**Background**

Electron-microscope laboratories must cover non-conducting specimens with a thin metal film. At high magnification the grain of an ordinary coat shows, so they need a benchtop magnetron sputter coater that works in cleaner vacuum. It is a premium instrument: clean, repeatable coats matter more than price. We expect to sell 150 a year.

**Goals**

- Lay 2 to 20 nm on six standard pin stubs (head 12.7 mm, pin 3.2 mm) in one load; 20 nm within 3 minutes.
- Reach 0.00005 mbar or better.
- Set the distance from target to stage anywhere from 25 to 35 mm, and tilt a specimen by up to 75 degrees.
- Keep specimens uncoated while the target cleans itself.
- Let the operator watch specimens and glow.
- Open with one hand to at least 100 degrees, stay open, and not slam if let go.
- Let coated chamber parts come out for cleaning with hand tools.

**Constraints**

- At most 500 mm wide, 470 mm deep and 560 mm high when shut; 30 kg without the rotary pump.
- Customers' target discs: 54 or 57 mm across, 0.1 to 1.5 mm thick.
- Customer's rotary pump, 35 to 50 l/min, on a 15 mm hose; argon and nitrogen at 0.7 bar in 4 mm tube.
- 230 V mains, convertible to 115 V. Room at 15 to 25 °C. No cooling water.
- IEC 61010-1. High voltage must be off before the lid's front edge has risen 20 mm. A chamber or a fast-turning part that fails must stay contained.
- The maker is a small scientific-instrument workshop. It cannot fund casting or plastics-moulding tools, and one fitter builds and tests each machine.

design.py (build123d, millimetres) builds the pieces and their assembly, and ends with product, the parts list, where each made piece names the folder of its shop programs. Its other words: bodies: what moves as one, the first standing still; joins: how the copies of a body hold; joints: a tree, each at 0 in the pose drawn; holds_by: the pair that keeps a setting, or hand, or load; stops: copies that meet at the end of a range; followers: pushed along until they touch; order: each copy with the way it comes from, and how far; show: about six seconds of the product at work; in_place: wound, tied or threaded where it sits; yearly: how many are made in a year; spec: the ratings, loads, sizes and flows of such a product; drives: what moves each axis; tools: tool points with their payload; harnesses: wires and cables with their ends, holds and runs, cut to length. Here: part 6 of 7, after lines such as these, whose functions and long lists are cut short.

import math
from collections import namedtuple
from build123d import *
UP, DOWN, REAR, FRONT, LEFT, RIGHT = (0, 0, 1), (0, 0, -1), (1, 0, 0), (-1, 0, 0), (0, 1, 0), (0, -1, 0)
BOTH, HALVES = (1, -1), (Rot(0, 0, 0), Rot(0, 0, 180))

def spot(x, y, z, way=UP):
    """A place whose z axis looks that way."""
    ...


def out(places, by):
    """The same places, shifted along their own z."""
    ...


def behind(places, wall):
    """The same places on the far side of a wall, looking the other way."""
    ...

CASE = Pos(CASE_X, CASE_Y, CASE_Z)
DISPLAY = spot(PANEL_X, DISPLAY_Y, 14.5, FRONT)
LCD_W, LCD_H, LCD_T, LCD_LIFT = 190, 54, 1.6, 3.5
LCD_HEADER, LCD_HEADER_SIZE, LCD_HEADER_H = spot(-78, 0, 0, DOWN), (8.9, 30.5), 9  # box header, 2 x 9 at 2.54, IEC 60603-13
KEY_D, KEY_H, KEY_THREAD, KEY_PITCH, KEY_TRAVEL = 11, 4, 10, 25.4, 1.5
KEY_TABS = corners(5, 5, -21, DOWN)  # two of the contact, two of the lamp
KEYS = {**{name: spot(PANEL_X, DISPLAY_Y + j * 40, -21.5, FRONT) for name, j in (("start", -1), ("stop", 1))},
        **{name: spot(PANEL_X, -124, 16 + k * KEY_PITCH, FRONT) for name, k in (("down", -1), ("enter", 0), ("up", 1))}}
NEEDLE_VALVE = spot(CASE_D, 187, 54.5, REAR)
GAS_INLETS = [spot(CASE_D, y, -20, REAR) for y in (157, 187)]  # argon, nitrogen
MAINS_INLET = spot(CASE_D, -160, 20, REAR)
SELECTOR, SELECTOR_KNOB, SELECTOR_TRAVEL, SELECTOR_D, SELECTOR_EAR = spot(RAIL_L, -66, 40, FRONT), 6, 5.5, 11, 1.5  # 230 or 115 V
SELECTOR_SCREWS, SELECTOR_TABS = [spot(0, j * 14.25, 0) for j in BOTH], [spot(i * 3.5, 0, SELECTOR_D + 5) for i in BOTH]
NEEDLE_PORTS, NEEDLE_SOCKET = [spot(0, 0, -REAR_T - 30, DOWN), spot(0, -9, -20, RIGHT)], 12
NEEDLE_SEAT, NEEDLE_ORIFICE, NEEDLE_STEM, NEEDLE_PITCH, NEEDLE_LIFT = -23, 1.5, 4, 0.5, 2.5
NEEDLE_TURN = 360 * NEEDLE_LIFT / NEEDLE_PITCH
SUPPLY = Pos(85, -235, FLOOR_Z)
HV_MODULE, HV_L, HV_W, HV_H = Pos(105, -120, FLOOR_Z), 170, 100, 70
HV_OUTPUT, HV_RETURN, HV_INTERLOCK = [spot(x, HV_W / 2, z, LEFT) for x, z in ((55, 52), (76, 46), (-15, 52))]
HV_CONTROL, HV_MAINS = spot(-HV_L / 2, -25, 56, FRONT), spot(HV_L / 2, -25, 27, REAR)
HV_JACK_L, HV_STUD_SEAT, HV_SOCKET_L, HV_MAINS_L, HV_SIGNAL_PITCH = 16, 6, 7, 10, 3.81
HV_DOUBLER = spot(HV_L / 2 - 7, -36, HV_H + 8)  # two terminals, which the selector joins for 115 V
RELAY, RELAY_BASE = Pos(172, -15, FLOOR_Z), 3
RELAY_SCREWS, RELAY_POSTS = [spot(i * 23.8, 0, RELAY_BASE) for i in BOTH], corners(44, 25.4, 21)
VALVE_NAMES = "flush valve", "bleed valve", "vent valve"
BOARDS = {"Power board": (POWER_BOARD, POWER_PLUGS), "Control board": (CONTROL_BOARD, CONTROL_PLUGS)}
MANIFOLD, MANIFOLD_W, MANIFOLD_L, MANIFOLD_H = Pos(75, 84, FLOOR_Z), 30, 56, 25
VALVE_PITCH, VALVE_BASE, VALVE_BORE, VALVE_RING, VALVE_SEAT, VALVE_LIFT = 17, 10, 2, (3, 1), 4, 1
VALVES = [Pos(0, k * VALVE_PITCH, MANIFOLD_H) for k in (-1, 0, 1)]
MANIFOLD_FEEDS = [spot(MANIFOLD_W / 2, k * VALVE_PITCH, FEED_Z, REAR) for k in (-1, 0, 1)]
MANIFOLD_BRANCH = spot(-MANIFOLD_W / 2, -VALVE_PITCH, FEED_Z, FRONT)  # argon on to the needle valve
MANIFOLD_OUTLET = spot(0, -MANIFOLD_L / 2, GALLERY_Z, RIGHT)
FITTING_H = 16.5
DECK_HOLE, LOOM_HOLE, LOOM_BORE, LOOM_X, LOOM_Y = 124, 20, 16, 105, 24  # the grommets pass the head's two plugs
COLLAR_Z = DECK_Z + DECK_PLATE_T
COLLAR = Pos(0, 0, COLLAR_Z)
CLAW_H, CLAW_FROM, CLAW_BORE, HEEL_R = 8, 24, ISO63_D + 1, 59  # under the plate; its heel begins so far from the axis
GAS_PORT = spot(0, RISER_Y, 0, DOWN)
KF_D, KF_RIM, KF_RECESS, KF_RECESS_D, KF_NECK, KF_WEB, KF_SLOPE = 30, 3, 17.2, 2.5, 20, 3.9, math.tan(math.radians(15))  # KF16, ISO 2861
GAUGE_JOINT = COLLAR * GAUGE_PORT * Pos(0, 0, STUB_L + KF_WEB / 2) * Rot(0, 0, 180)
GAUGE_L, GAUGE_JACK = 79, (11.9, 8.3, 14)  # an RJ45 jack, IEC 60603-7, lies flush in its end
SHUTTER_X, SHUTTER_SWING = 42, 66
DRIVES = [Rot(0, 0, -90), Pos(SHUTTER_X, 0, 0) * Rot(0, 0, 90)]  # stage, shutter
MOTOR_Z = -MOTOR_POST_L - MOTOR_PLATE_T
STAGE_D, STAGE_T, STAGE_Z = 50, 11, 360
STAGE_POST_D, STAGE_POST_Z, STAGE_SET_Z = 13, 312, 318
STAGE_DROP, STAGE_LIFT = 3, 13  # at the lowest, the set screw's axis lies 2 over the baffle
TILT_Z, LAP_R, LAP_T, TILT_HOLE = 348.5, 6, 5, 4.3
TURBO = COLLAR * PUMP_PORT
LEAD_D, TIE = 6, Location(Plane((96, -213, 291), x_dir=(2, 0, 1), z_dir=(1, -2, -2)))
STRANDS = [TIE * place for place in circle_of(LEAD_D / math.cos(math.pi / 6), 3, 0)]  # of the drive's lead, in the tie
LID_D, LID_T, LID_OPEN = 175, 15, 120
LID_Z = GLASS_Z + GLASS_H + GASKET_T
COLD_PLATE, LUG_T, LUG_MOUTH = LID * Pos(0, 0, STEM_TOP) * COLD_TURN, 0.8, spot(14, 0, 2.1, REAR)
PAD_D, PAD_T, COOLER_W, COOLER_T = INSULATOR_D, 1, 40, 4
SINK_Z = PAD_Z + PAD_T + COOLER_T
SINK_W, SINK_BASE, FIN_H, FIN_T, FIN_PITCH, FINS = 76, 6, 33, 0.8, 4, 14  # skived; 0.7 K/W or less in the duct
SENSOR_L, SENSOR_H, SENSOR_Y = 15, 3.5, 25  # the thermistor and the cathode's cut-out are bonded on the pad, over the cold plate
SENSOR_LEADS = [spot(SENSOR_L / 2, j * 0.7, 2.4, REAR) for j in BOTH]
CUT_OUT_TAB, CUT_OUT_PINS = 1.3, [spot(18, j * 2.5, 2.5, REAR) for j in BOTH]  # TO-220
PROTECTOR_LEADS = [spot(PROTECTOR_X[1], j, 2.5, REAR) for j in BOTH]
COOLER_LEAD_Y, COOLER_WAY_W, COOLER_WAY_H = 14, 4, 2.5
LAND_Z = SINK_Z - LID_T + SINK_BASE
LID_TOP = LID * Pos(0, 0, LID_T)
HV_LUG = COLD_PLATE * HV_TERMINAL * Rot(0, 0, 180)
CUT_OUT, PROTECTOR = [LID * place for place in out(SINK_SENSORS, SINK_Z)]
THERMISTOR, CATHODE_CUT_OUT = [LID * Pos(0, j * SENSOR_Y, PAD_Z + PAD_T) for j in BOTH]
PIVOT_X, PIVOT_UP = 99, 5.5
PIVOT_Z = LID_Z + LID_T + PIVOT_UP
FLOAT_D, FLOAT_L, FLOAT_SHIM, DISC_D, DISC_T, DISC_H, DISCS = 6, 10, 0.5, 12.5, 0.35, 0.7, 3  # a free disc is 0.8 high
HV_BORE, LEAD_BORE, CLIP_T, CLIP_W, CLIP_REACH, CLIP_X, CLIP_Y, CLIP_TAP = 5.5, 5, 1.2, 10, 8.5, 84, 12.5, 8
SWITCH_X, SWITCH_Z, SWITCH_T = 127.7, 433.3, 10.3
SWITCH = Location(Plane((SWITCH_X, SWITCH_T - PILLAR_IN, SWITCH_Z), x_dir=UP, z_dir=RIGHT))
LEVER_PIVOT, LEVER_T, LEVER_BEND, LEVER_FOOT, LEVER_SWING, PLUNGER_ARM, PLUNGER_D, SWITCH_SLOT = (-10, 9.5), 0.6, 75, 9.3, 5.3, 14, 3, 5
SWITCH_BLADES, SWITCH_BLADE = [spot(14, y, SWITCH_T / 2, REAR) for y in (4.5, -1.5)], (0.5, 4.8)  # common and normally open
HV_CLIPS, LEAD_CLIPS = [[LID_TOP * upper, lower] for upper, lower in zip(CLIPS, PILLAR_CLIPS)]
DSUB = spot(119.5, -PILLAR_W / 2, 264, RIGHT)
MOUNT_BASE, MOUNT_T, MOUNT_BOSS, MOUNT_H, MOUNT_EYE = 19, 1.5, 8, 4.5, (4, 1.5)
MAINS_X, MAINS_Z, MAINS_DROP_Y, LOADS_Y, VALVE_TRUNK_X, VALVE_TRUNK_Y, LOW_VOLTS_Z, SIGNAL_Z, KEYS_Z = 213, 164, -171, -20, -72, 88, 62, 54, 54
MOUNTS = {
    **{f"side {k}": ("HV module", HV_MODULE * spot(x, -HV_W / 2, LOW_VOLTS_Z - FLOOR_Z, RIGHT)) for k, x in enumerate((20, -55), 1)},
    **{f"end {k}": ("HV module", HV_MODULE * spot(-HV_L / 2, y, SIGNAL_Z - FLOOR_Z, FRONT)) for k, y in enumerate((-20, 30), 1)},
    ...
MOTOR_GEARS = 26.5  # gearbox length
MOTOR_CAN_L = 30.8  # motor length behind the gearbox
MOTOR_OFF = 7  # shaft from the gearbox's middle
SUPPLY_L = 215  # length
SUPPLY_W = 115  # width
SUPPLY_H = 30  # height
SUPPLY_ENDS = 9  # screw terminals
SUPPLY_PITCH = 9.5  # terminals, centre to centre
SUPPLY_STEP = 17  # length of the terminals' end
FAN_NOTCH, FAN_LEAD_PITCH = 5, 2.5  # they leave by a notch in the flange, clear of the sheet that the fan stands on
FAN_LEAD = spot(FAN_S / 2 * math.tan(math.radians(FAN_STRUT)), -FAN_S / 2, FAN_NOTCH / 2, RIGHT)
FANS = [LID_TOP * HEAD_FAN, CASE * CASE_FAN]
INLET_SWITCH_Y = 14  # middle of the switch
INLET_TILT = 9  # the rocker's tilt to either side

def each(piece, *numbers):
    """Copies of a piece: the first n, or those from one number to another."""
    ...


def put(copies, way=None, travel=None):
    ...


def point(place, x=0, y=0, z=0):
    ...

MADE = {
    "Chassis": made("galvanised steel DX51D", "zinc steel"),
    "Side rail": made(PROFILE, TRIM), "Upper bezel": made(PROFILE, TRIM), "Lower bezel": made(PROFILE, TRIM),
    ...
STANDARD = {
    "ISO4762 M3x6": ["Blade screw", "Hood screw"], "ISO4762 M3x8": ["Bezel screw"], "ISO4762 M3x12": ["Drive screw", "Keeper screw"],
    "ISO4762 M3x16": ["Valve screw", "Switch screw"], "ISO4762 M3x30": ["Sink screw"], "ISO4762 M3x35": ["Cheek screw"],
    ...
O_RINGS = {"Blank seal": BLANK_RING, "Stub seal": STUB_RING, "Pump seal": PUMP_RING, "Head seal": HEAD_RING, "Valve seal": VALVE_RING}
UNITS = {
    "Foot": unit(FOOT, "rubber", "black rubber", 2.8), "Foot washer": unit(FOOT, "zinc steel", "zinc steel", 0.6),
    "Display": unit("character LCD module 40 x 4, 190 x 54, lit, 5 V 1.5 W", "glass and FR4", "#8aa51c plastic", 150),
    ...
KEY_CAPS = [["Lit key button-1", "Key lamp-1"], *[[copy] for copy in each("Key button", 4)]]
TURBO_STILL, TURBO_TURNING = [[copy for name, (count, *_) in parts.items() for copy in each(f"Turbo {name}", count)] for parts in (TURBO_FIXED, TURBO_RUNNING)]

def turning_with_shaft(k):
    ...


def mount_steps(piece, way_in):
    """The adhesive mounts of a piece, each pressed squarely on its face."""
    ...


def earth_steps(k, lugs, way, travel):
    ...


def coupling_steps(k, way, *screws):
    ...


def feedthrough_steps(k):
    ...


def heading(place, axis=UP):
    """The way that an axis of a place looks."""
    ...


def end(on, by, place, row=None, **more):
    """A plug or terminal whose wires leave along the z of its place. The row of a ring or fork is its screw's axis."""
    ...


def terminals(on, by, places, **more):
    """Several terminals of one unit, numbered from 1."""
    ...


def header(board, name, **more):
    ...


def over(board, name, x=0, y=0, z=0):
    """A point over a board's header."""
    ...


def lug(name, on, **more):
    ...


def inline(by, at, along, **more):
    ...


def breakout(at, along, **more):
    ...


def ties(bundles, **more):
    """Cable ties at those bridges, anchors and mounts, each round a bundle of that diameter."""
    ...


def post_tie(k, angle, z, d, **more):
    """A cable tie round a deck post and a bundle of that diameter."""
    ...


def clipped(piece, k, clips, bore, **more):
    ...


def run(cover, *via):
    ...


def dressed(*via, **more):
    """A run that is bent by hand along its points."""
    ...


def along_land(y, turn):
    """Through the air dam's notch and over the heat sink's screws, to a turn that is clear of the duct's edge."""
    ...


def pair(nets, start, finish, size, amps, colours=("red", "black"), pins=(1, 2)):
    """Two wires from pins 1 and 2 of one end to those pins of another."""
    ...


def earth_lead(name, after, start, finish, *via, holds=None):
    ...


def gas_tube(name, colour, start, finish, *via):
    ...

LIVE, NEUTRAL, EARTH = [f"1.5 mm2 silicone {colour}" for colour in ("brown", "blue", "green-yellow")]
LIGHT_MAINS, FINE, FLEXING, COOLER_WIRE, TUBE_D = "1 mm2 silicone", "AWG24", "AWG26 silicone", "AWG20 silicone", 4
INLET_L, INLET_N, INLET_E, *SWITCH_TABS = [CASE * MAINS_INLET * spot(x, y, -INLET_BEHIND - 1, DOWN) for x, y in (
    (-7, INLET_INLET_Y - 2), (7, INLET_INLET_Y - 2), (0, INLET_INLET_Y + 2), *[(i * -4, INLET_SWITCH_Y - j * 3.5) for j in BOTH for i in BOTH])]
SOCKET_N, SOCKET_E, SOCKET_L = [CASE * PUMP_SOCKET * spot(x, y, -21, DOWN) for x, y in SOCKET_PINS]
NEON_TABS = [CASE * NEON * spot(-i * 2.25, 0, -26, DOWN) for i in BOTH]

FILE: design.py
SUPPLY_TERMINALS = [SUPPLY * spot((SUPPLY_L - SUPPLY_STEP) / 2, 3 - SUPPLY_W / 2 + (k + 0.5) * SUPPLY_PITCH, SUPPLY_H - 13, REAR) for k in range(SUPPLY_ENDS)]  # L, N, earth, three of 0 V, three of 24 V
RELAY_TERMINALS = [spot(*point(RELAY * place, z=2), REAR if place.position.X > 0 else FRONT) for place in RELAY_POSTS]  # two of the load, two of the control
MOTOR_TABS = [[COLLAR * drive * spot(i * 11, -MOTOR_OFF, MOTOR_Z - MOTOR_GEARS - MOTOR_CAN_L, DOWN) for i in BOTH] for drive in DRIVES]
VALVE_TABS = [[MANIFOLD * valve * spot(0, -j * 4.25, 40) for j in BOTH] for valve in VALVES]
FEEDS, (BRANCH, OUTLET) = [[MANIFOLD * port for port in out(ports, FITTING_H)] for ports in (MANIFOLD_FEEDS, (MANIFOLD_BRANCH, MANIFOLD_OUTLET))]
ARGON, NITROGEN = [CASE * inlet for inlet in behind(GAS_INLETS, 22)]
NEEDLE_IN, NEEDLE_OUT = [CASE * NEEDLE_VALVE * port for port in out(NEEDLE_PORTS, NEEDLE_SOCKET)]
IN_WAY, WAY_END = LID_Z + SINK_Z - 1.6, SINK_W / 2  # the leads lie in the cooler frame's grooves before the heat sink closes these
COOLER_TAILS = [spot(COOLER_W / 2, j * COOLER_LEAD_Y, IN_WAY, REAR) for j in BOTH]
SCREEN_END = HV_LUG * LUG_MOUTH * Pos(0, 0, 16)  # the screen is cut back so far from the live terminal
ON_LAND = point(LID_TOP)[2] + LAND_Z + 6.5  # the leads pass over the heat sink's screws
HEAD_PLUG = spot(103, -11, 254)
HEAD_BUILT = "Bracket screw-2"  # heat sink, cut-outs and fan are on, duct and dam not yet
PILLAR_WIRED = "Switch nut-2"  # the pillar's back and the console's top and bottom are still open

# Mains keeps to the rear panel, away from the boards. Two crimped splices share out live and neutral, so that each terminal takes one wire.
MAINS_LOOM = {
    "name": "Mains", "after": "Earth nut-7",
    "ends": {"switch": terminals("Mains inlet-1", "spade 4.8", SWITCH_TABS[2:]), "neon": terminals("Neon lamp-1", "spade 2.8", NEON_TABS),
             "live": inline("splice", (222, -240, MAINS_Z), LEFT), "neutral": inline("splice", (222, -218, MAINS_Z), LEFT),
             "supply": terminals("Power supply-1", "fork M4", SUPPLY_TERMINALS[:2], row=UP),
             "module": terminals("HV module-1", "ferrule", [HV_MODULE * HV_MAINS * Pos(x, 0, HV_MAINS_L) for x in (-10, 0)]),
             "relay in": end("Pump relay-1", "ring M4", RELAY_TERMINALS[1], UP), "relay out": end("Pump relay-1", "ring M4", RELAY_TERMINALS[0], UP),
             "socket L": end("Pump socket-1", "spade 4.8", SOCKET_L), "socket N": end("Pump socket-1", "spade 4.8", SOCKET_N)},
    "holds": ties({"rear 1": 6.1, "rear 2": 8, "rear 3": 8.6, "rear 4": 7.3, "aisle 1": 6.1, "aisle 2": 6.1}),
    "runs": [run("ties", "switch", 100, [182, -256, 139], [188, -276, 152], [210, -280, 162], "rear 2"),
             run("ties", "supply", 65, [215, -283, 48], "rear 1", 96, [223, -285, 145], "rear 2"),
             ["rear 2", 18, "live"], ["live", 22, "neutral"], ["neutral", 18, "rear 3"],
             ["rear 3", 80, [208, -180, 166], [182, -183, 160], "neon"], ["rear 3", 105, [205, -178, 155], [180, -190, 132], "socket N"],
             run("ties", "rear 3", 95, [222, MAINS_DROP_Y, 145], "rear 4", 96, [MAINS_X, -165, 40], "aisle 1", 63.5, "aisle 2"),
             ["socket L", 75, [188, -180, 117], [205, MAINS_DROP_Y, 116], "rear 4"], ["rear 4", 57, [220, -158, 58], "module"],
             ["aisle 2", 52, [220, -40, 34], "relay in"], ["aisle 2", 78, [222, -18, 34], "relay out"]],
    "wires": [["L", "switch.1", "live.1", LIVE, 6], ["N", "switch.2", "neutral.1", NEUTRAL, 6],
              *[[net, f"{splice}.1", f"{load}.{pin}", wire, amps] for load, amps in (("supply", 1), ("module", 0.6))
                for pin, (net, splice, wire) in enumerate((("L", "live", LIVE), ("N", "neutral", NEUTRAL)), 1)],
              ["L", "live.1", "neon.1", f"{LIGHT_MAINS} brown", 0.002], ["N", "neutral.1", "neon.2", f"{LIGHT_MAINS} blue", 0.002],
              ["L", "live.1", "relay in.1", LIVE, 4], ["PUMP_L", "relay out.1", "socket L.1", LIVE, 4], ["N", "neutral.1", "socket N.1", NEUTRAL, 4]]}
SWITCH_LINKS = {
    "name": "Switch links", "after": "Earth nut-5",
    "ends": {name: end("Mains inlet-1", "spade 4.8", tab) for name, tab in zip(("fuse", "neutral", "switch L", "switch N"), (INLET_L, INLET_N, *SWITCH_TABS))},
    "runs": [["fuse", 43, [182, -257, 115], "switch L"], ["neutral", 43, [182, -243, 115], "switch N"]],
    "wires": [["FUSED_L", "fuse.1", "switch L.1", LIVE, 6], ["INLET_N", "neutral.1", "switch N.1", NEUTRAL, 6]]}
SELECTOR_LEAD = {
    "name": "Selector", "after": "Earth nut-7",
    "ends": {"selector": terminals("Voltage selector-1", "spade 2.8", [CASE * SELECTOR * tab for tab in out(SELECTOR_TABS, -5)]),
             "module": end("HV module-1", "ferrule", HV_MODULE * HV_DOUBLER, RIGHT, pitch=7)},
    "runs": [run("ties", "selector", 54, [188, -156, 130], "module")],
    "wires": pair("DOUBLER_A DOUBLER_B", "selector", "module", LIGHT_MAINS, 1.2, ("black", "black"))}
EARTH_LEADS = [  # the inlet's is longer than its live links, and so parts last
    earth_lead("Inlet earth", "Earth nut-4", end("Mains inlet-1", "spade 4.8", INLET_E), lug("inlet", "Earth stud-1"), 80, [180, -250, 96], [195, -250, 85]),
    earth_lead("Socket earth", "Earth nut-5", end("Pump socket-1", "spade 4.8", SOCKET_E), lug("socket", "Earth stud-1"), 75, [184, -195, 108], [200, -204, 98]),
    earth_lead("Supply earth", "Earth nut-5", end("Power supply-1", "ring M4", SUPPLY_TERMINALS[2], UP, after="Earth nut-7"), lug("supply", "Earth stud-1"), 57, [212, -264, 50]),
    earth_lead("Chassis earth", "Earth nut-5", lug("chassis", "Earth stud-1"), lug("rear panel", "Chassis stud-1", after="Earth nut-7"), 75, [214, -195, 45], "link", 54,
               holds=ties({"link": 3.1}, after="Earth nut-7")),
    earth_lead("Module earth", "Earth nut-7", end("HV module-1", "ferrule", HV_MODULE * HV_MAINS * Pos(10, 0, HV_MAINS_L)), lug("module", "Chassis stud-1"), 44, [218, -132, 38]),
    earth_lead("Front panel earth", "Earth nut-13", lug("front panel", "Chassis stud-4"), lug("front", "Chassis stud-2", after="Earth nut-9"), 98, [-108, -32, 64], [-97, -30, 36]),
    earth_lead("Pillar earth", "Pillar screw-6", lug("collar", "Pillar screw-1"), lug("pillar", "Chassis stud-3", after="Earth nut-11"), 136.5, [102, 28, 235], [102, 28, 180], "post", 132, [122, 50, 45],
               holds={"post": post_tie(3, 180, 140, 3.1)})]

# The 24 V leads have a screw of the supply each. The turbo drive takes 24 V on pins 1 and 2 of its socket and 0 V on 9 and 10, each under a shrink sleeve.
# The signals of drive and gauge are screened; a solder sleeve at the board's end joins each screen to its 0 V core.
SUPPLY_LOOM = {
    "name": "Supply, turbo and gauge", "after": PILLAR_WIRED,
    "ends": {"0 V": terminals("Power supply-1", "fork M4", SUPPLY_TERMINALS[3:6], row=UP), "24 V": terminals("Power supply-1", "fork M4", SUPPLY_TERMINALS[6:], row=UP),
             "board": header("Power", "24 V", keyed="coding key in way 1"),
             **{name: header("Control", name) for name in ("turbo", "gauge")},
             **{f"{name} jacket": inline("strip", over("Control", name, 16, 0, 28), REAR) for name in ("turbo", "gauge")},
             "socket jacket": inline("strip", point(MOUNTS["pillar side"][1], z=MOUNT_H + 3.2)[:2] + [228], UP),
             "socket": {**end("Turbo socket-1", "solder", DSUB * spot(0, 0, -7, DOWN)),
                        "pins": {str(pin): point(DSUB, 1.42 if pin < 9 else -1.42, 2.74 * (pin - (4.5 if pin < 9 else 12)), -7) for pin in (1, 2, 4, 5, 9, 10, 12)}},
             "head": end("Vacuum gauge-1", "RJ45", GAUGE_JOINT * Pos(0, 0, KF_WEB / 2 + GAUGE_L))},
    "holds": {"poles": breakout((178, -222, 60), (-0.8, 0.6, 0)), "post": post_tie(4, 135, 105, 6.4),
              **ties({"side 1": 6.6, "side 2": 6.6, "end 1": 8, "end 2": 8, "turbo 1": 6.4, "pillar side": 6.4, "gauge 1": 4})},
    "runs": [["0 V", 59, [206, -246, 49], "poles"], ["24 V", 52, [206, -222, 48], "poles"],
             run("ties", "poles", 72, "side 1", 75.5, "side 2", 68, [18, -174, 57], "end 1", 50, "end 2", 98, [22, -52, 42], "turbo 1", 118, [118, -46, 48],
                 "post", 112, [LOOM_X + 1, -LOOM_Y - 3, 180], "pillar side", 18, "socket jacket"),
             ["socket jacket", 52, [112, -20, 254], "socket"], run("twisted", "side 2", 80, [8, -172, 72], "board"),
             ["turbo", 30, "turbo jacket"], ["turbo jacket", 88, [5, -196, 57], "end 1"], ["gauge", 28, "gauge jacket"], ["gauge jacket", 77, [3, -186, 56], "end 1"],
             ["end 2", 105, [14, -35, 38], "gauge 1", 55.5, [-6, 33, 26], "head"]],
    "wires": [["INLET", "24 V.1", "board.1", "1.5 mm2 red", 2.6], ["GND", "0 V.1", "board.2", "1.5 mm2 black", 2.6],
              *[[net, f"{pole}.{k}", f"socket.{pin}", f"AWG20 {colour}", 1.7] for net, pole, colour, pins in (("INLET", "24 V", "red", (1, 2)), ("GND", "0 V", "black", (9, 10))) for k, pin in enumerate(pins, 2)],
              *[[net, f"{name}.{k}", f"{name} jacket.{k}", f"0.14 mm2 {colour}", 0.04] for name, nets in (("turbo", "RUN TACHO GND"), ("gauge", "GAUGE_24V GAUGE GND"))
                for k, (net, colour) in enumerate(zip(nets.split(), ("brown", "green", "white")), 1)],
              *[[net, f"socket jacket.{k}", f"socket.{pin}", f"0.14 mm2 {colour}", 0.01] for k, (net, pin, colour) in enumerate((("RUN", 4, "brown"), ("TACHO", 5, "green"), ("GND", 12, "white")), 1)]],
    "cables": [{"kind": "3x0.14 screened cable", "d": 4, "from": f"{name} jacket", "to": far,
                "cores": [[net, str(k), str(k), colour, 0.04] for k, (net, colour) in enumerate(zip(nets.split(), ("brown", "green", "white")), 1)]}
               for name, far, nets in (("turbo", "socket jacket", "RUN TACHO GND"), ("gauge", "head", "GAUGE_24V GAUGE GND"))]}

# Each load has a pair of its own. The head parts at a latched plug pair behind the pillar's cover, which also breaks the interlock loop.
LOADS = {"pump relay": 65, "head fan": 65, "thermistor": 60, "motors": 60, "cooler": 84}  # the plugs on the power board, and their free lengths
LOAD_LOOM = {
    "name": "Loads", "after": PILLAR_WIRED,
    "ends": {**{name: header("Power", name) for name in LOADS}, "cooler": header("Power", "cooler", keyed="coding key in way 2"),
             **{f"{name} motor": terminals(f"Gear motor-{k}", "spade 2.8", tabs) for k, (name, tabs) in enumerate(zip(("stage", "shutter"), MOTOR_TABS), 1)},
             "relay": terminals("Pump relay-1", "fork M3", RELAY_TERMINALS[2:], row=UP),
             "interlock": end("HV module-1", "pluggable 3.81 2", HV_MODULE * HV_INTERLOCK * Pos(0, 0, HV_SOCKET_L)),
             "lid switch": terminals("Lid switch-1", "flag 4.8", [spot(*point(SWITCH * blade, z=5), LEFT) for blade in SWITCH_BLADES]),
             "head": end("Pillar-1", "Micro-Fit 2x4", HEAD_PLUG * Rot(180, 0, 0), mates="Head.plug")},
    "holds": ties({"loads 1": 6.2, "loads 2": 6.2, "loads 3": 5.7, "loads 4": 5.2, "loads 5": 2.8, "pillar 1": 5.2, "pillar 2": 2.8, "pillar 3": 2.8})
             | {"riser": breakout((LOOM_X, -2, 110), UP)},
    "runs": [*[run("twisted", name, length, over("Power", name, 0, 8, 32 if name == "cooler" else 20), "loads 1") for name, length in LOADS.items()],
             run("ties", "loads 1", 39, "loads 2", 54.5, "loads 3", 36, "loads 4", 108, [101, -9, 50], "riser", 99, [LOOM_X - 2, -2, 182], "pillar 1", 43, "head"),
             ["loads 2", 55, [-2, -10, 28], "stage motor"], ["loads 3", 52, [52, -10, 28], "shutter motor"],
             ["loads 4", 36.5, "loads 5", 41, "relay"], run("twisted", "interlock", 80, [93, -14, 80], "riser"),
             run("twisted", "pillar 1", 114, [101, -20, 255], "pillar 2", 72.5, "pillar 3", 88, [130, -22, 420], "lid switch")],
    "wires": [*pair("FUSED_12V STAGE_N", "stage motor", "motors", FINE, 0.25), *pair("SHUTTER_A SHUTTER_B", "shutter motor", "motors", FINE, 0.25, ("yellow", "orange"), (3, 4)),
              *pair("FUSED_24V PUMP_N", "pump relay", "relay", FINE, 0.012),
              *pair("+12V COOLER_N", "cooler", "head", "AWG20", 3.3, pins=(1, 5)), *pair("FUSED_12V FAN_N", "head fan", "head", FINE, 0.13, pins=(2, 6)),
              *pair("INTERLOCK_A INTERLOCK_B", "interlock", "head", FINE, 0.02, ("violet", "violet"), (3, 7))[1:],
              ["INTERLOCK_A", "interlock.1", "lid switch.1", f"{FINE} violet", 0.02], ["LID_SHUT", "lid switch.2", "head.3", f"{FINE} violet", 0.02],
              *pair("SENSOR GND", "thermistor", "head", FINE, 0.001, ("white", "grey"), (4, 8))]}
VALVE_LOOM = {
    "name": "Valves", "after": "Manifold screw-2",
    "ends": {"board": header("Power", "valves"),
             **{f"coil {k}": terminals(f"Solenoid valve-{k}", "spade 2.8", tabs) for k, tabs in enumerate(VALVE_TABS, 1)}},
    "holds": {**ties({f"valves {k}": 4.2 for k in range(1, 5)}), "coils": breakout((50, VALVE_TRUNK_Y, 80), UP)},
    "runs": [run("ties", "board", 70, over("Power", "valves", 2, 8, 20), "valves 1", 85.5, "valves 2", 56, "valves 3", 65.5, "valves 4", 73, "coils"),
             *[run("twisted", "coils", length, point(MANIFOLD * valve, -12, 0, 64), f"coil {k}") for k, (valve, length) in enumerate(zip(VALVES, (65, 55, 60)), 1)]],
    "wires": [wire for k, name in enumerate(VALVE_NAMES, 1) for wire in pair(f"FUSED_24V {name.split()[0].upper()}_N", f"coil {k}", "board", FINE, 0.085, ("red", ("white", "yellow", "grey")[k - 1]), (2 * k - 1, 2 * k))]}
CASE_FAN_LEAD = {
    "name": "Case fan", "after": "Earth nut-7",
    "ends": {"board": header("Power", "case fan"), "fan": end("Fan frame-2", "lead", FANS[1] * FAN_LEAD, pitch=FAN_LEAD_PITCH)},
    "holds": ties({"top 1": 2.4, "top 2": 2.4}),
    "runs": [run("twisted", "fan", 64, [220, -120, 99], "top 1", 148.5, "top 2", 100, [-12, -92, 82], "board")],
    "wires": pair("FUSED_12V GND", "board", "fan", "AWG26", 0.13)}
DEMAND_LEAD = {
    "name": "HV control", "after": "Board screw-12",
    "ends": {"board": header("Control", "high voltage"), "module": end("HV module-1", "pluggable 3.81 4", HV_MODULE * HV_CONTROL * Pos(0, 0, HV_SOCKET_L))},
    "runs": [run("twisted", "board", 135, over("Control", "high voltage", 0, 10, 42), [-28, -155, 76], "module")],
    "wires": [[net, f"board.{k}", f"module.{k}", f"{FINE} {colour}", 0.01] for k, (net, colour) in enumerate((("ENABLE", "orange"), ("MONITOR", "white"), ("DEMAND", "yellow"), ("GND", "black")), 1)]}
# The keys are wired on the bench, and come off with their panel at one plug.
KEY_ENDS = {**{name: (k, KEY_TABS[:2], KEYS[name]) for k, name in reversed(list(enumerate(KEYS, 1)))}, "lamp": (1, KEY_TABS[2:], KEYS["start"])}
KEY_LOOM = {
    "name": "Keys", "after": "Key nut-5",
    "ends": {"board": header("Control", "keys", after="Panel screw-4"),
             **{name: terminals(f"Key switch-{k}", "solder", [CASE * key * tab for tab in tabs]) for name, (k, tabs, key) in KEY_ENDS.items()}},
    "holds": {**ties({"panel 1": 5.9, "panel 2": 4.2, "panel 3": 2.8}), "column": breakout((-112, -226, 72), UP)},
    "runs": [run("ties", "board", 85, [-100, -278, 64], "panel 1", 85.5, "panel 2", 80.5, "panel 3", 52, [-104, -64, 66], "stop"), ["panel 1", 31, "column"],
             *[["column", length, point(CASE * KEYS[name], -5, 4, -30), name] for name, length in (("up", 82), ("enter", 58), ("down", 34))],
             *[["panel 2", length, point(CASE * KEYS["start"], x, 9, -30), name] for name, length, x in (("start", 60, 1), ("lamp", 55, -4))]],
    "wires": [[net, f"board.{2 * k + pin}", f"{name}.{pin}", f"{FINE} {colour}", 0.01] for k, (name, own) in enumerate(zip(KEY_ENDS, ("white", "yellow", "grey", "orange", "violet", "red")))
              for pin, net, colour in zip((1, 2), ("LAMP_P", "LAMP_N") if name == "lamp" else (f"{name.upper()}_KEY", "GND"), (own, "black"))]}
RIBBONS = [
    {"name": "Link", "after": "Board screw-12", "ends": {"control": header("Control", "link", exit=RIGHT), "power": header("Power", "link", exit=LEFT)},
     "runs": [dressed("control", 96, [-75, -201, 42], [-75, -201, 58], [-75, -151, 58], [-75, -151, 42], "power")], "cables": [{"kind": "ribbon 16-way", "from": "control", "to": "power", "amps": 0.25}]},
    {"name": "Display", "after": "Panel screw-4",
     "ends": {"board": header("Control", "display", exit=REAR), "display": end("Display-1", "IDC 18", CASE * DISPLAY * Pos(0, 0, LCD_LIFT) * LCD_HEADER * Pos(0, 0, LCD_HEADER_H), UP, exit=RIGHT)},
     "runs": [dressed("board", 147, [-84, -210, 42], [-84, -210, 112], [-84, -188, 112], [-120.5, -188, 112], "display")], "cables": [{"kind": "ribbon 18-way", "from": "board", "to": "display", "amps": 0.3}]}]

# The head's leads are of fine-stranded silicone wire, which bears the heat sink's 80 C and the hinge. Their contacts go into the housing once the braid is on.
HEAD_LOOM = {
    "name": "Head", "after": "Cooler-1",
    "ends": {"plug": end("Pillar-1", "Micro-Fit 2x4", HEAD_PLUG, mates="Loads.head", after="Clip nut-2", fitted_in_place=True),
             **{name: end("Cooler-1", "lead", tail) for name, tail in zip(("cooler red", "cooler black"), COOLER_TAILS)},
             "joint": inline("splice", (44, 26, 469), (0, 0.8, 0.6), body="lid", after=HEAD_BUILT),
             **{name: end("Cooler cut-out-1", "lead", PROTECTOR * lead, after=HEAD_BUILT) for name, lead in zip(("protector out", "protector in"), PROTECTOR_LEADS)},
             "thermistor": terminals("Thermistor-1", "lead", [THERMISTOR * lead for lead in SENSOR_LEADS]),
             "cathode": terminals("Cathode cut-out-1", "lead", [CATHODE_CUT_OUT * lead for lead in SENSOR_LEADS]),
             "sink": terminals("Thermal cut-out-1", "solder", [CUT_OUT * pin for pin in CUT_OUT_PINS], after=HEAD_BUILT),
             "fan": end("Fan frame-1", "lead", FANS[0] * FAN_LEAD, pitch=FAN_LEAD_PITCH, after=HEAD_BUILT)},
    "holds": {**ties({"lid": 5.2}, after=HEAD_BUILT), "hinge": clipped("Lead clip", 1, LEAD_CLIPS, LEAD_BORE, after="Clip screw-2"), "pillar": clipped("Lead clip", 2, LEAD_CLIPS, LEAD_BORE, after="Clip nut-2")},
    "runs": [run("grey braid", "lid", 35.5, "hinge", 198, [120, -6, 440], [118, -8, 380], "pillar", 44, "plug"),
             ["cooler red", 35, [WAY_END + 2, COOLER_LEAD_Y, IN_WAY], "joint"], dressed("protector out", 58, *along_land(35, 44), "joint"),
             dressed("protector in", 93, *along_land(32.5, 41), [41, 14, 468], [41, -2, 456], "lid"), ["cooler black", 39, [WAY_END, -COOLER_LEAD_Y, IN_WAY], "lid"],
             ["thermistor", 68, [WAY_END, SENSOR_Y, IN_WAY], [43, 18, 460], [42, 4, 457], "lid"], ["cathode", 60, [WAY_END, -SENSOR_Y, IN_WAY], [43, -16, 457], "lid"],
             dressed("sink", 88, *along_land(-32, 41), [41, -16, 468], [41, -6, 455], "lid"),
             dressed("fan", 163, [-58, -34.5, 492], [-58, -34.5, 484], [-45, -34.5, ON_LAND], [44, -34.5, ON_LAND], [44, -16, 468], [43, -5, 455], "lid", cover="sleeve")],
    "wires": [["+12V", "plug.1", "protector in.1", f"{COOLER_WIRE} red", 3.3], ["COOLER_P", "protector out.1", "joint.1", f"{COOLER_WIRE} red", 3.3],
              ["COOLER_P", "joint.1", "cooler red.1", f"{COOLER_WIRE} red", 3.3], ["COOLER_N", "plug.5", "cooler black.1", f"{COOLER_WIRE} black", 3.3],
              *pair("FUSED_12V FAN_N", "fan", "plug", FLEXING, 0.13, pins=(2, 6)), *pair("SENSOR GND", "thermistor", "plug", FLEXING, 0.001, ("white", "grey"), (4, 8)),
              *[[net, start, finish, f"{FLEXING} violet", 0.02] for net, start, finish in (("LID_SHUT", "plug.3", "sink.1"), ("SINK_COOL", "sink.2", "cathode.1"), ("INTERLOCK_B", "cathode.2", "plug.7"))]]}

HV_LOOM = {
    "name": "High voltage", "after": "Bond screw-3",
    "ends": {"cathode": end("Cold plate-1", "ring M3", HV_LUG * LUG_MOUTH, heading(HV_LUG), drawn="Ring terminal-1"), "jacket": inline("strip", point(SCREEN_END), heading(SCREEN_END), body="lid"),
             **{name: lug(name, "Lid-1") for name in ("head", "return", "screen")}, "stud": lug("lid", "Chassis stud-3", after="Earth nut-11"),
             "module": end("HV module-1", "BNC", HV_MODULE * HV_OUTPUT * Pos(0, 0, HV_JACK_L), after="Earth nut-11"),
             "pole": end("HV module-1", "ring M4", spot(*point(HV_MODULE * HV_RETURN, z=HV_STUD_SEAT)), LEFT, after="Earth nut-11")},
    "holds": {"braid": breakout((63.5, 4, 458), (0.95, -0.1, 0.3), body="lid"), "hinge": clipped("HV clip", 1, HV_CLIPS, HV_BORE, after="Clip screw-2"),
              "pillar": clipped("HV clip", 2, HV_CLIPS, HV_BORE, after="Clip nut-2"), "post": post_tie(3, -135, 122, 6.1, after="Earth nut-11"),
              "poles": breakout(point(HV_MODULE * HV_OUTPUT, z=62), LEFT)},
    "runs": [["cathode", 16, "jacket"], ["jacket", 24.5, "braid"], ["jacket", 34, [50, 14, 452], [53, 28, 451], "screen"],
             ["head", 28, [50, 9, 452], "braid"], ["return", 42, [42, -6, 448.5], [47, 3, 451], "braid"],
             run("orange braid", "braid", 21, "hinge", 245, [122, 6, 438], [122, 8, 370], "pillar", 148, [LOOM_X + 2, LOOM_Y - 2, 182], "post", 95, "poles"),
             ["post", 115, [122, 30, 45], "stud"], ["poles", 18, "module"], ["poles", 80, [176, -42, 90], "pole"]],
    "wires": [["HV", "jacket.1", "cathode.1", "AWG26 PTFE 5000 V red", 0.15], ["SCREEN", "jacket.2", "screen.1", "AWG22 silicone black"],
              ["HV_RETURN", "return.1", "pole.1", "0.75 mm2 silicone black", 0.15], ["PE", "head.1", "stud.1", EARTH]],
    "cables": [{"kind": "coax, high voltage 5 kV", "d": 2.5, "from": "module", "to": "jacket", "cores": [["HV", "1", "1", "red", 0.15], ["SCREEN", "2", "2", "screen"]]}]}

# The drive's own lead is coiled twice, and one tie grips its three strands.
TURBO_LEAD = {
    "name": "Turbo lead", "after": "Cable tie-1",
    "ends": {"drive": end("Turbo drive-1", "lead", spot(66, -191, 322, REAR)), "plug": end("Turbo socket-1", "D-sub 15", DSUB * Pos(0, 0, 39), UP, drawn="Turbo plug-1")},
    "holds": {f"tie {k}": {"by": "Cable tie-1", "at": point(place), "along": heading(place)} for k, place in enumerate(STRANDS, 1)},
    "runs": [["drive", 54, "tie 1", 305, [102, -232, 250], [95, -232, 208], [76, -210, 190], [62, -175, 204], [60, -155, 238], [70, -162, 275], [84, -190, 295],
              "tie 3", 245, [99, -218, 258], [89, -210, 228], [74, -190, 213], [63, -162, 222], [65, -152, 250], [72, -170, 278], [83, -195, 295],
              "tie 2", 328, [109, -240, 264], [122, -260, 230], [130, -255, 197], [126, -220, 189], [118, -150, 208], [118, -108, 246], "plug"]],
    "cables": [{"kind": "drive cable, black", "d": LEAD_D, "from": "drive", "to": "plug", "amps": 1.7}]}

# Gas tubes, in push-in fittings
FITTINGS = list(zip(each("Manifold fitting", 5), (*FEEDS, BRANCH, OUTLET)))
GAS_TUBES = [
    gas_tube("Argon feed", "white", ("Gas inlet-1", ARGON), FITTINGS[0], 122),
    gas_tube("Argon to needle", "white", FITTINGS[3], ("Needle valve-1", NEEDLE_IN), 140, [18, 76, 48], [35, 105, 84], "argon", 128),
    gas_tube("Argon bleed", "white", ("Needle valve-1", NEEDLE_OUT), FITTINGS[1], 145, [203, 83, 70], "argon bleed", 45),
    gas_tube("Nitrogen feed", "blue", ("Gas inlet-2", NITROGEN), FITTINGS[2], 122),
    gas_tube("Gas to chamber", "white", FITTINGS[4], ("Chamber fitting-1", COLLAR * GAS_PORT * Pos(0, 0, FITTING_H)), 140, [77, 0, 48], [70, -48, 72], "gas", 120, [4, -52, 112])]

HARNESSES = [MAINS_LOOM, SWITCH_LINKS, SELECTOR_LEAD, *EARTH_LEADS, SUPPLY_LOOM, LOAD_LOOM, VALVE_LOOM, CASE_FAN_LEAD, DEMAND_LEAD, KEY_LOOM, *RIBBONS, HEAD_LOOM, HV_LOOM, TURBO_LEAD, *GAS_TUBES]

product = {
    "name": "Benchtop turbo-pumped magnetron sputter coater",
    "yearly": 150,
    "pieces": {
        **{name: {"folder": name.lower().replace(" ", "_"), **piece} for name, piece in MADE.items()},
        **{name: {"bought": size, "finish": "stainless"} for size, names in STANDARD.items() for name in names},
        **{name: {"bought": f"ORING {bore}x{cord}", "material": "rubber FKM"} for name, (bore, cord) in O_RINGS.items()},
        **UNITS,
    },
    "bodies": {
        "frame": ["Chassis-1"],
        "lid": [f"{name}-1" for name in ("Lid", "Hinge block", "Striker pin", "Dark space shield", "Retaining ring", "Target", "Backing plate", "Cathode", "Yoke", "Ring magnet", "Centre magnet",
                                         "Magnet spacer", "Lower insulator", "Upper insulator", "Cold plate", "Isolating pad", "Cooler", "Cooler frame", "Heat sink", "Thermistor", "Thermal cut-out",
                                         "Cathode cut-out", "Cooler cut-out", "Ring terminal", "HV clip", "Lead clip", "Fan duct", "Air dam", "Fan bracket", "Fan frame", "Hood")]
               + [copy for name in ("Hinge damper", "Damper screw", "Block screw", "Yoke screw", "Head seal", "Cathode pin", "Duct screw", "Spring shim", "Bracket screw",
                             "Hood keeper", "Hood screw", "Hood nut") for copy in each(name, 2)]
               + ["Tie anchor-5", *each("Clip screw", 3)]
               + each("Terminal screw", 3) + each("Bond screw", 3) + each("Earth lug", 12, 14) + each("Toothed washer", 15, 17) + each("Disc spring", 2 * DISCS) + each("Sink disc spring", 4 * DISCS)
               + [copy for name in ("Shield screw", "Cathode screw", "Sink screw", "Fan screw", "Head fan nut", "Keeper screw") for copy in each(name, 4)],
        "stage shaft": [*turning_with_shaft(1), "Motor set screw-1"],
        "stage post": ["Stage post-1", "Height screw-1", "Tilt screw-1", "Wave washer-1"],
        "stage": ["Stage knuckle-1", "Stage-1"],
        "shutter": [*turning_with_shaft(2), "Stop screw-1", "Stop nut-1", "Shutter post-1", "Shutter lock screw-1", "Shutter blade-1", *each("Blade screw", 2)],
        "turbo rotor": TURBO_TURNING, "head fan": ["Fan rotor-1"], "case fan": ["Fan rotor-2"],
        "switch lever": ["Switch lever-1"], "needle": ["Needle knob-1"], "rocker": ["Mains rocker-1"], "selector": ["Selector slide-1"],
        **{name: [copy] for name, copy in zip(VALVE_NAMES, each("Valve plunger", 3))},
        **{f"{name} key": cap for name, cap in zip(KEYS, KEY_CAPS)},
    },
    "joins": [
        *[[copy, sheet, "press"] for copies, sheet in (
            (each("Panel nut", 3) + each("Relay nut", 2) + each("Board standoff", 12) + each("Chassis stud", 3), "Chassis-1"), (["Bond nut-1", *each("Clip stud", 3, 6)], "Rear panel-1"),
            (each("Argon restrictor", 2) + ["Vent restrictor-1"], "Manifold-1"), (each("Cathode pin", 2), "Cold plate-1"),
            (each("Foot nut", 2), "Bottom cover-1"), (each("Display standoff", 4) + ["Chassis stud-4"], "Front panel-1"), (["Key lamp-1"], "Lit key button-1"),
            (each("Guard nut", 4) + each("Cover nut", 6) + each("Clip stud", 2), "Pillar-1"), (each("Head fan nut", 4) + each("Hood nut", 2), "Fan bracket-1"),
            (["Striker pin-1"], "Hinge block-1"), (each("Shaft seal", 2), "Collar-1"), (each("Gasket", 2), "Glass cylinder-1")) for copy in copies],
        *[[f"Bearing {ring}-{k}", f"Drive {seat}-{(k + 1) // 2}", "press"] for k in range(1, 5) for ring, seat in (("outer", "housing"), ("inner", "shaft"))],
        *[[copy, "Rear panel-1", "snap"] for copy in ("Mains inlet-1", "Pump socket-1", "Neon lamp-1")],
        *[[half, flange, "clamp"] for k, flanges in ((1, ("Turbo outlet-1", "Backing tube-1")),
            (3, ("Gauge stub-1", "Vacuum gauge-1"))) for half in each("Clamp half", k, k + 1) for flange in flanges],
        *[[f"Tie mount-{k}", f"{carrier}-1", "glue"] for k, (carrier, _) in enumerate(MOUNTS.values(), 1)],
        *[[sensor, "Isolating pad-1", "glue"] for sensor in ("Thermistor-1", "Cathode cut-out-1")],  # heat-conducting epoxy
        ["Air dam-1", "Fan duct-1", "glue"], ["Gasket-1", "Collar-1", "rests"], ["Ring magnet-1", "Yoke-1", "magnet"], ["Centre magnet-1", "Yoke-1", "magnet"],
    ],
    "joints": [
        {"name": "lid", "type": "hinge", "on": "frame", "moves": "lid", "at": [PIVOT_X, 0, PIVOT_Z], "axis": LEFT, "range": [0, LID_OPEN], "holds_by": "hand"},
        {"name": "stage", "type": "hinge", "on": "frame", "moves": "stage shaft", "at": [0, 0, COLLAR_Z], "axis": UP},
        {"name": "stage height", "type": "slide", "on": "stage shaft", "moves": "stage post", "at": [0, 0, STAGE_SET_Z], "axis": UP, "range": [-STAGE_DROP, STAGE_LIFT],
         "holds_by": ["Height screw-1", "Drive shaft-1"]},
        {"name": "stage tilt", "type": "hinge", "on": "stage post", "moves": "stage", "at": [0, 0, TILT_Z], "axis": LEFT, "range": [0, 90], "holds_by": ["Wave washer-1", "Stage knuckle-1"]},
        {"name": "shutter", "type": "hinge", "on": "frame", "moves": "shutter", "at": [SHUTTER_X, 0, COLLAR_Z], "axis": UP, "range": [0, SHUTTER_SWING]},
        {"name": "turbo", "type": "hinge", "on": "frame", "moves": "turbo rotor", "at": point(TURBO, z=140), "axis": RIGHT},
        {"name": "head fan", "type": "hinge", "on": "lid", "moves": "head fan", "at": point(FANS[0]), "axis": FRONT},
        {"name": "case fan", "type": "hinge", "on": "frame", "moves": "case fan", "at": point(FANS[1]), "axis": FRONT},
        {"name": "lid switch", "type": "hinge", "on": "frame", "moves": "switch lever", "at": point(SWITCH, *LEVER_PIVOT, SWITCH_T / 2), "axis": RIGHT, "range": [0, LEVER_SWING]},
        {"name": "argon bleed", "type": "screw", "on": "frame", "moves": "needle", "at": point(CASE * NEEDLE_VALVE), "axis": REAR, "pitch": NEEDLE_PITCH, "range": [-NEEDLE_TURN, NEEDLE_TURN]},
        {"name": "mains switch", "type": "hinge", "on": "frame", "moves": "rocker", "at": point(CASE * MAINS_INLET, 0, INLET_SWITCH_Y, 2), "axis": UP, "range": [0, 2 * INLET_TILT]},
        {"name": "mains voltage", "type": "slide", "on": "frame", "moves": "selector", "at": point(CASE * SELECTOR), "axis": UP, "range": [0, SELECTOR_TRAVEL]},
        *[{"name": name, "type": "slide", "on": "frame", "moves": name, "at": point(MANIFOLD * valve, z=VALVE_BASE), "axis": UP, "range": [0, VALVE_LIFT]} for name, valve in zip(VALVE_NAMES, VALVES)],
        *[{"name": f"{name} key", "type": "slide", "on": "frame", "moves": f"{name} key", "at": point(CASE * place), "axis": REAR, "range": [0, KEY_TRAVEL]} for name, place in KEYS.items()],
    ],
    "stops": [
        {"joint": "lid", "at": 0, "between": ["Lid-1", "Gasket-2"]}, {"joint": "lid", "at": LID_OPEN, "between": ["Lid-1", "Pillar-1"]},
        {"joint": "shutter", "at": 0, "between": ["Stop screw-1", "Stop pin-1"]}, {"joint": "shutter", "at": SHUTTER_SWING, "between": ["Stop screw-1", "Stop pin-2"]},
        {"joint": "stage height", "at": -STAGE_DROP, "between": ["Stage post-1", "Drive shaft-1"]}, {"joint": "stage height", "at": STAGE_LIFT, "between": ["Height screw-1", "Drive shaft-1"]},
        *[{"joint": "stage tilt", "at": angle, "between": ["Stage knuckle-1", "Stage post-1"]} for angle in (0, 90)],
    ],
    "followers": [{"joint": "lid switch", "between": ["Switch lever-1", "Striker pin-1"], "toward": 1}],
    "drives": [
        {"joint": "stage", "by": ["Gear motor-1", "Motor shaft-1"], "rated": 1, "peak": 2, "speed": 60, "brake": False},
        {"joint": "shutter", "by": ["Gear motor-2", "Motor shaft-2"], "rated": 1, "peak": 2, "speed": 60, "brake": False},
        {"joint": "turbo", "by": ["Turbo base-1", "Turbo rotor-1"], "rated": 0.007, "peak": 0.015, "speed": 540000, "brake": False},
        *[{"joint": name, "by": [f"Fan frame-{k}", f"Fan rotor-{k}"], "rated": 0.001, "peak": 0.002, "speed": 25200, "brake": False} for k, name in ((1, "head fan"), (2, "case fan"))],
        *[{"joint": name, "by": [f"Solenoid valve-{k}", f"Valve plunger-{k}"], "rated": 1.5, "peak": 3, "speed": 100, "brake": False} for k, name in enumerate(VALVE_NAMES, 1)],
    ],
    "tools": [{"on": "Stage-1", "at": [0, 0, STAGE_Z + STAGE_T], "payload_kg": 0.1}],
    # Mains 230 V 6 A: from the switched, fused inlet to the 24 V supply (1 A), the HV module (0.6 A), the neon lamp and, through the pump relay, the rotary pump's socket (4 A).
    # For 115 V 12 A the selector joins the HV module's doubler terminals and the inlet takes a 15 A fuse; the 24 V supply takes either voltage as it is.
    # Earth: from the inlet to the rear stud, on to the socket, the supply and the chassis stud, and from there to the HV module.
    # The front panel has a lead to a second chassis stud, and the lid and the pillar with the collar have theirs to a third, under the deck.
    # The top cover is screwed to the rear panel by its tab; the chassis screens the bottom cover.
    # The hood and the pillar's cover are earthed by their screws, whose seats are left unpainted.
    # 24 V 8.4 A: from the supply to the turbo drive (3.4 A, by the pillar's socket) and the power board (2.6 A).
    # Power board: 12 V to the cooler (3.3 A), the two gear motors and the two fans, 24 V to the three valves, 5 V to the control board, each by its own pair or the link cable.
    # It also works the pump relay, and reads the shutter motor's current and the cathode's thermistor, by which the cooler is pulsed to hold 20 C, over the dew point.
    # Control board: takes the keys, display and gauge, and sets the power board, the turbo drive and the HV module, which two comparators hold off unless the gauge is alive and reads vacuum.
    # -1 kV 150 mA: from the HV module to the cathode's cold plate by a screened 5 kV lead, and back from the lid by a lead of its own to the module's earthed pole.
    # So two leads earth the lid, and the screen has a lug of its own there. The lid switch and the cut-outs of heat sink and cathode lie in the module's interlock loop.
    # A third cut-out, on the heat sink, breaks the cooler's own 3.3 A, whatever the board does. The thermistor's input has a suppressor and a series resistor.
    "harnesses": HARNESSES,
    "order": [
        put("Chassis-1"), {"put": each("Panel nut", 3), "path": [[-20, 0, 0], [0, 0, 120]]}, put(each("Relay nut", 2), DOWN, 20), put(each("Board standoff", 12), DOWN, 20),
        put(each("Chassis stud", 3), DOWN, 30), *[step for k in (6, 8, 10) for step in earth_steps(k, (), UP, 120)],
        put("Side rail-1", LEFT, 30), put("Side rail-2", RIGHT, 30),
        {"put": each("Rail screw", 6), "path": [[0, -20, 0], [0, 0, 120]]}, {"put": each("Rail screw", 7, 12), "path": [[0, 20, 0], [0, 0, 120]]},
        put(each("Corner post", 2), FRONT, 40), put(each("Post screw", 4), FRONT, 60), put(each("Cheek", 2), FRONT, 30), put(each("Cheek screw", 4), REAR, 400),
        put("Upper bezel-1", UP, 50), put("Lower bezel-1", DOWN, 50), put(each("Bezel screw", 4), REAR, 400),
        put(["Power supply-1", "Terminal cover-1"], UP, 200), put("HV module-1", UP, 200), put(each("Supply washer", 8), DOWN, 30), put(each("Supply screw", 4), DOWN, 30),
        put(each("Module screw", 4), DOWN, 30), put("Pump relay-1", UP, 200), put(each("Relay screw", 2), UP, 200),
        *mount_steps("HV module", [0, 0, 200]), *mount_steps("Chassis", [0, 0, 200]), put([f"{board}-1" for board in BOARDS], UP, 200), put(each("Board screw", 12), UP, 200),
        {"group": "gas block", "steps": [
            put("Manifold-1"), put([*each("Argon restrictor", 2), "Vent restrictor-1"], UP, 20),
            put(each("Valve seal", 6), UP, 20), *[put([f"Solenoid valve-{k}", f"Valve plunger-{k}"], UP, 20) for k in (1, 2, 3)], put(each("Valve screw", 6), UP, 70),
            put(each("Manifold fitting", 3), REAR, 20), put("Manifold fitting-4", FRONT, 20), put("Manifold fitting-5", RIGHT, 20)]},
        put("@gas block", UP, 200), put(each("Manifold screw", 2), DOWN, 30),
        {"group": "front panel", "steps": [
            put("Front panel-1"), put("Chassis stud-4", FRONT, 30), *earth_steps(12, (), REAR, 30), *earth_steps(13, [11], REAR, 30),
            put(each("Display standoff", 4), REAR, 20), put("Display-1", FRONT, 20), put(each("Display screw", 4), FRONT, 30),
            put("Display housing-1", FRONT, 30), put(each("Housing screw", 4), REAR, 20), *mount_steps("Front panel", [30, 0, 0]),
            *[put([f"Key switch-{k}", *cap], FRONT, 50) for k, cap in enumerate(KEY_CAPS, 1)], put(each("Key nut", 5), REAR, 30)]},
        put("@front panel", FRONT, 70), put(each("Panel screw", 4), FRONT, 60), *earth_steps(9, [8], UP, 200),
        {"group": "rear panel", "steps": [
            put("Rear panel-1"), put("Bond nut-1", FRONT, 20), put(each("Clip stud", 3, 6), REAR, 20), put(each("Tie anchor", 4), FRONT, 20), put(each("Clip nut", 3, 6), FRONT, 20),
            put(["Mains inlet-1", "Mains rocker-1"], REAR, 50), put(["Pump socket-1", "Neon lamp-1"], REAR, 50),
            put(["Voltage selector-1", "Selector slide-1"], FRONT, 60), put(each("Selector screw", 2), REAR, 30),
            put("Earth stud-1", FRONT, 60), *earth_steps(1, (), REAR, 30), *earth_steps(2, (), REAR, 30),
            put(each("Gas inlet", 2), REAR, 50), put(each("Bulkhead nut", 2), FRONT, 50),
            put(["Needle valve-1", "Needle knob-1", "Needle seal-1"], FRONT, 80), put("Bulkhead nut-3", REAR, 50),
            put(["Fan frame-2", "Fan rotor-2"], FRONT, 60), put(each("Case fan screw", 4), REAR, 60), put(each("Case fan nut", 4), FRONT, 50),
            *earth_steps(3, (), FRONT, 60), *earth_steps(4, [1], FRONT, 60), *earth_steps(5, range(2, 5), FRONT, 60)]},
        put("@rear panel", REAR, 70), put(each("Panel screw", 5, 7), REAR, 50), *earth_steps(7, [5, 6], UP, 200),
        {"group": "chamber", "steps": [
            put("Collar-1"), put(each("Shaft seal", 2), DOWN, 20), put("Gas riser-1", UP, 130), put("Chamber fitting-1", DOWN, 20),
            put("Stub seal-1", DOWN, 60), put("Gauge stub-1", DOWN, 60),  # the deck covers most of the stub's flats
            put("Deck plate-1", DOWN, 40),
            {"group": "deck", "steps": [put("Sub plate-1"), put(each("Grommet", 3), UP, 20), put(each("Deck post", 4), DOWN, 20), put(each("Sub plate screw", 4), UP, 30)]},
            put("@deck", DOWN, 40), put(each("Collar screw", 4), DOWN, 200),
            put(["Centring ring-2", "Centring seal-2"], DOWN, 200), put("Vacuum gauge-1", DOWN, 200),
            put("Clamp half-3", LEFT, 160), put("Clamp half-4", RIGHT, 160), {"put": ["Clamp bolt-2"], "path": [[-20, 0, 0], [0, 80, 0]]}, put("Clamp wing nut-2", LEFT, 120),
            *feedthrough_steps(1), *feedthrough_steps(2), put(each("Drive screw", 6), DOWN, 200),
            *coupling_steps(1, REAR, "Motor set screw-1"), *coupling_steps(2, FRONT, "Stop screw-1", "Stop nut-1"),
            {"put": ["Shaft set screw-1"], "path": [[10, 0, 0], [0, -120, 0]]}, {"put": ["Shaft set screw-2"], "path": [[-10, 0, 0], [0, -120, 0]]},
            put(each("Motor post", 3), DOWN, 200),
            {"group": "motors", "steps": [
                put("Motor plate-1"), *[put([f"Gear motor-{k}", f"Motor shaft-{k}"], DOWN, 100) for k in (1, 2)],
                put(each("Motor washer", 6), UP, 40), put(each("Motor screw", 6), UP, 40)]},
            put("@motors", DOWN, 200), put(each("Motor plate screw", 3), DOWN, 200),
            {"put": ["Stop pin-1"], "path": [[0, 0, 4], [0, 3, 0], [14, 10, 0], [0, 120, 0]]}, put("Stop pin-2", RIGHT, 120), put(each("Stop pin screw", 2), DOWN, 200)]},
        put("@chamber", UP, 200), put(each("Deck screw", 4), DOWN, 40),
        put(each("Baffle spacer", 4), UP, 50), put("Baffle-1", UP, 50), put(each("Baffle screw", 4), UP, 60),
        {"group": "stage", "steps": [put("Stage post-1"), put("Stage knuckle-1", UP, 30), put("Wave washer-1", LEFT, 30), put("Tilt screw-1", LEFT, 30), put("Stage-1", UP, 30)]},
        put("@stage", UP, 40), put("Height screw-1", LEFT, 160),
        put("Shutter post-1", UP, 100), {"put": ["Shutter lock screw-1"], "path": [[0, -10, 0], [0, 0, 120]]}, put("Shutter blade-1", UP, 20), put(each("Blade screw", 2), UP, 20),
        put("Blank seal-1", LEFT, 100), put("Port blank-1", LEFT, 100), put(each("Blank screw", 4), LEFT, 100),
        {"group": "pump", "steps": [put(TURBO_STILL + TURBO_TURNING), put(["Centring ring-1", "Centring seal-1"], REAR, 30), put("Backing tube-1", REAR, 30),
                                    {"put": ["Clamp half-1"], "path": [[0, 0, 20], [90, 0, 0]]}, put("Clamp half-2", DOWN, 80), put("Clamp bolt-1", RIGHT, 50),
                                    {"put": ["Clamp wing nut-1"], "path": [[0, 0, 20], [90, 0, 0]]}]},
        put("Pump seal-1", RIGHT, 300), put("@pump", RIGHT, 300), *[{"put": [f"Pump clamp-{k}"], "path": [[0, -CLAW_H - 2, 0], [reach, 0, 0]]} for k, reach in ((1, 260), (2, -160))],
        *[{"put": [f"Pump screw-{k}" for k in pair], "path": [[0, -27, 0], [reach, 0, 0]]} for pair, reach in (((1, 4), 260), ((2, 3), -160))],
        {"group": "pillar", "steps": [
            put("Pillar-1"), {"put": each("Guard nut", 2), "path": [[0, -30, 0], [60, 0, 0]]}, {"put": each("Guard nut", 3, 4), "path": [[0, 30, 0], [60, 0, 0]]},
            {"put": each("Cover nut", 6), "path": [[-10, 0, 0], [0, 0, 300]]},
            *mount_steps("Pillar", [0, 0, 300]), put(each("Clip stud", 2), FRONT, 20), put("Turbo socket-1", RIGHT, 30), {"put": each("Socket screw", 2), "path": [[0, 30, 0], [60, 0, 0]]}]},
        put(each("Pillar spacer", 6), REAR, 220), put("@pillar", REAR, 220), put("Toothed washer-14", REAR, 220), put("Earth lug-7", REAR, 220), put(each("Pillar screw", 6), REAR, 220),
        {"put": ["Turbo plug-1", *each("Plug screw", 2)], "path": [[0, -15, 0], [200, 0, 0]]}, {"put": ["Cable tie-1"], "in_place": "tied"},
        {"group": "glass", "steps": [put("Glass cylinder-1"), put("Gasket-1", DOWN, 30), put("Gasket-2", UP, 30)]},
        put("@glass", UP, 220), put("Guard-1", UP, 230),
        put(each("Guard washer", 2), LEFT, 120), put(each("Guard screw", 2), LEFT, 120), put(each("Guard washer", 3, 4), RIGHT, 300), put(each("Guard screw", 3, 4), RIGHT, 300),
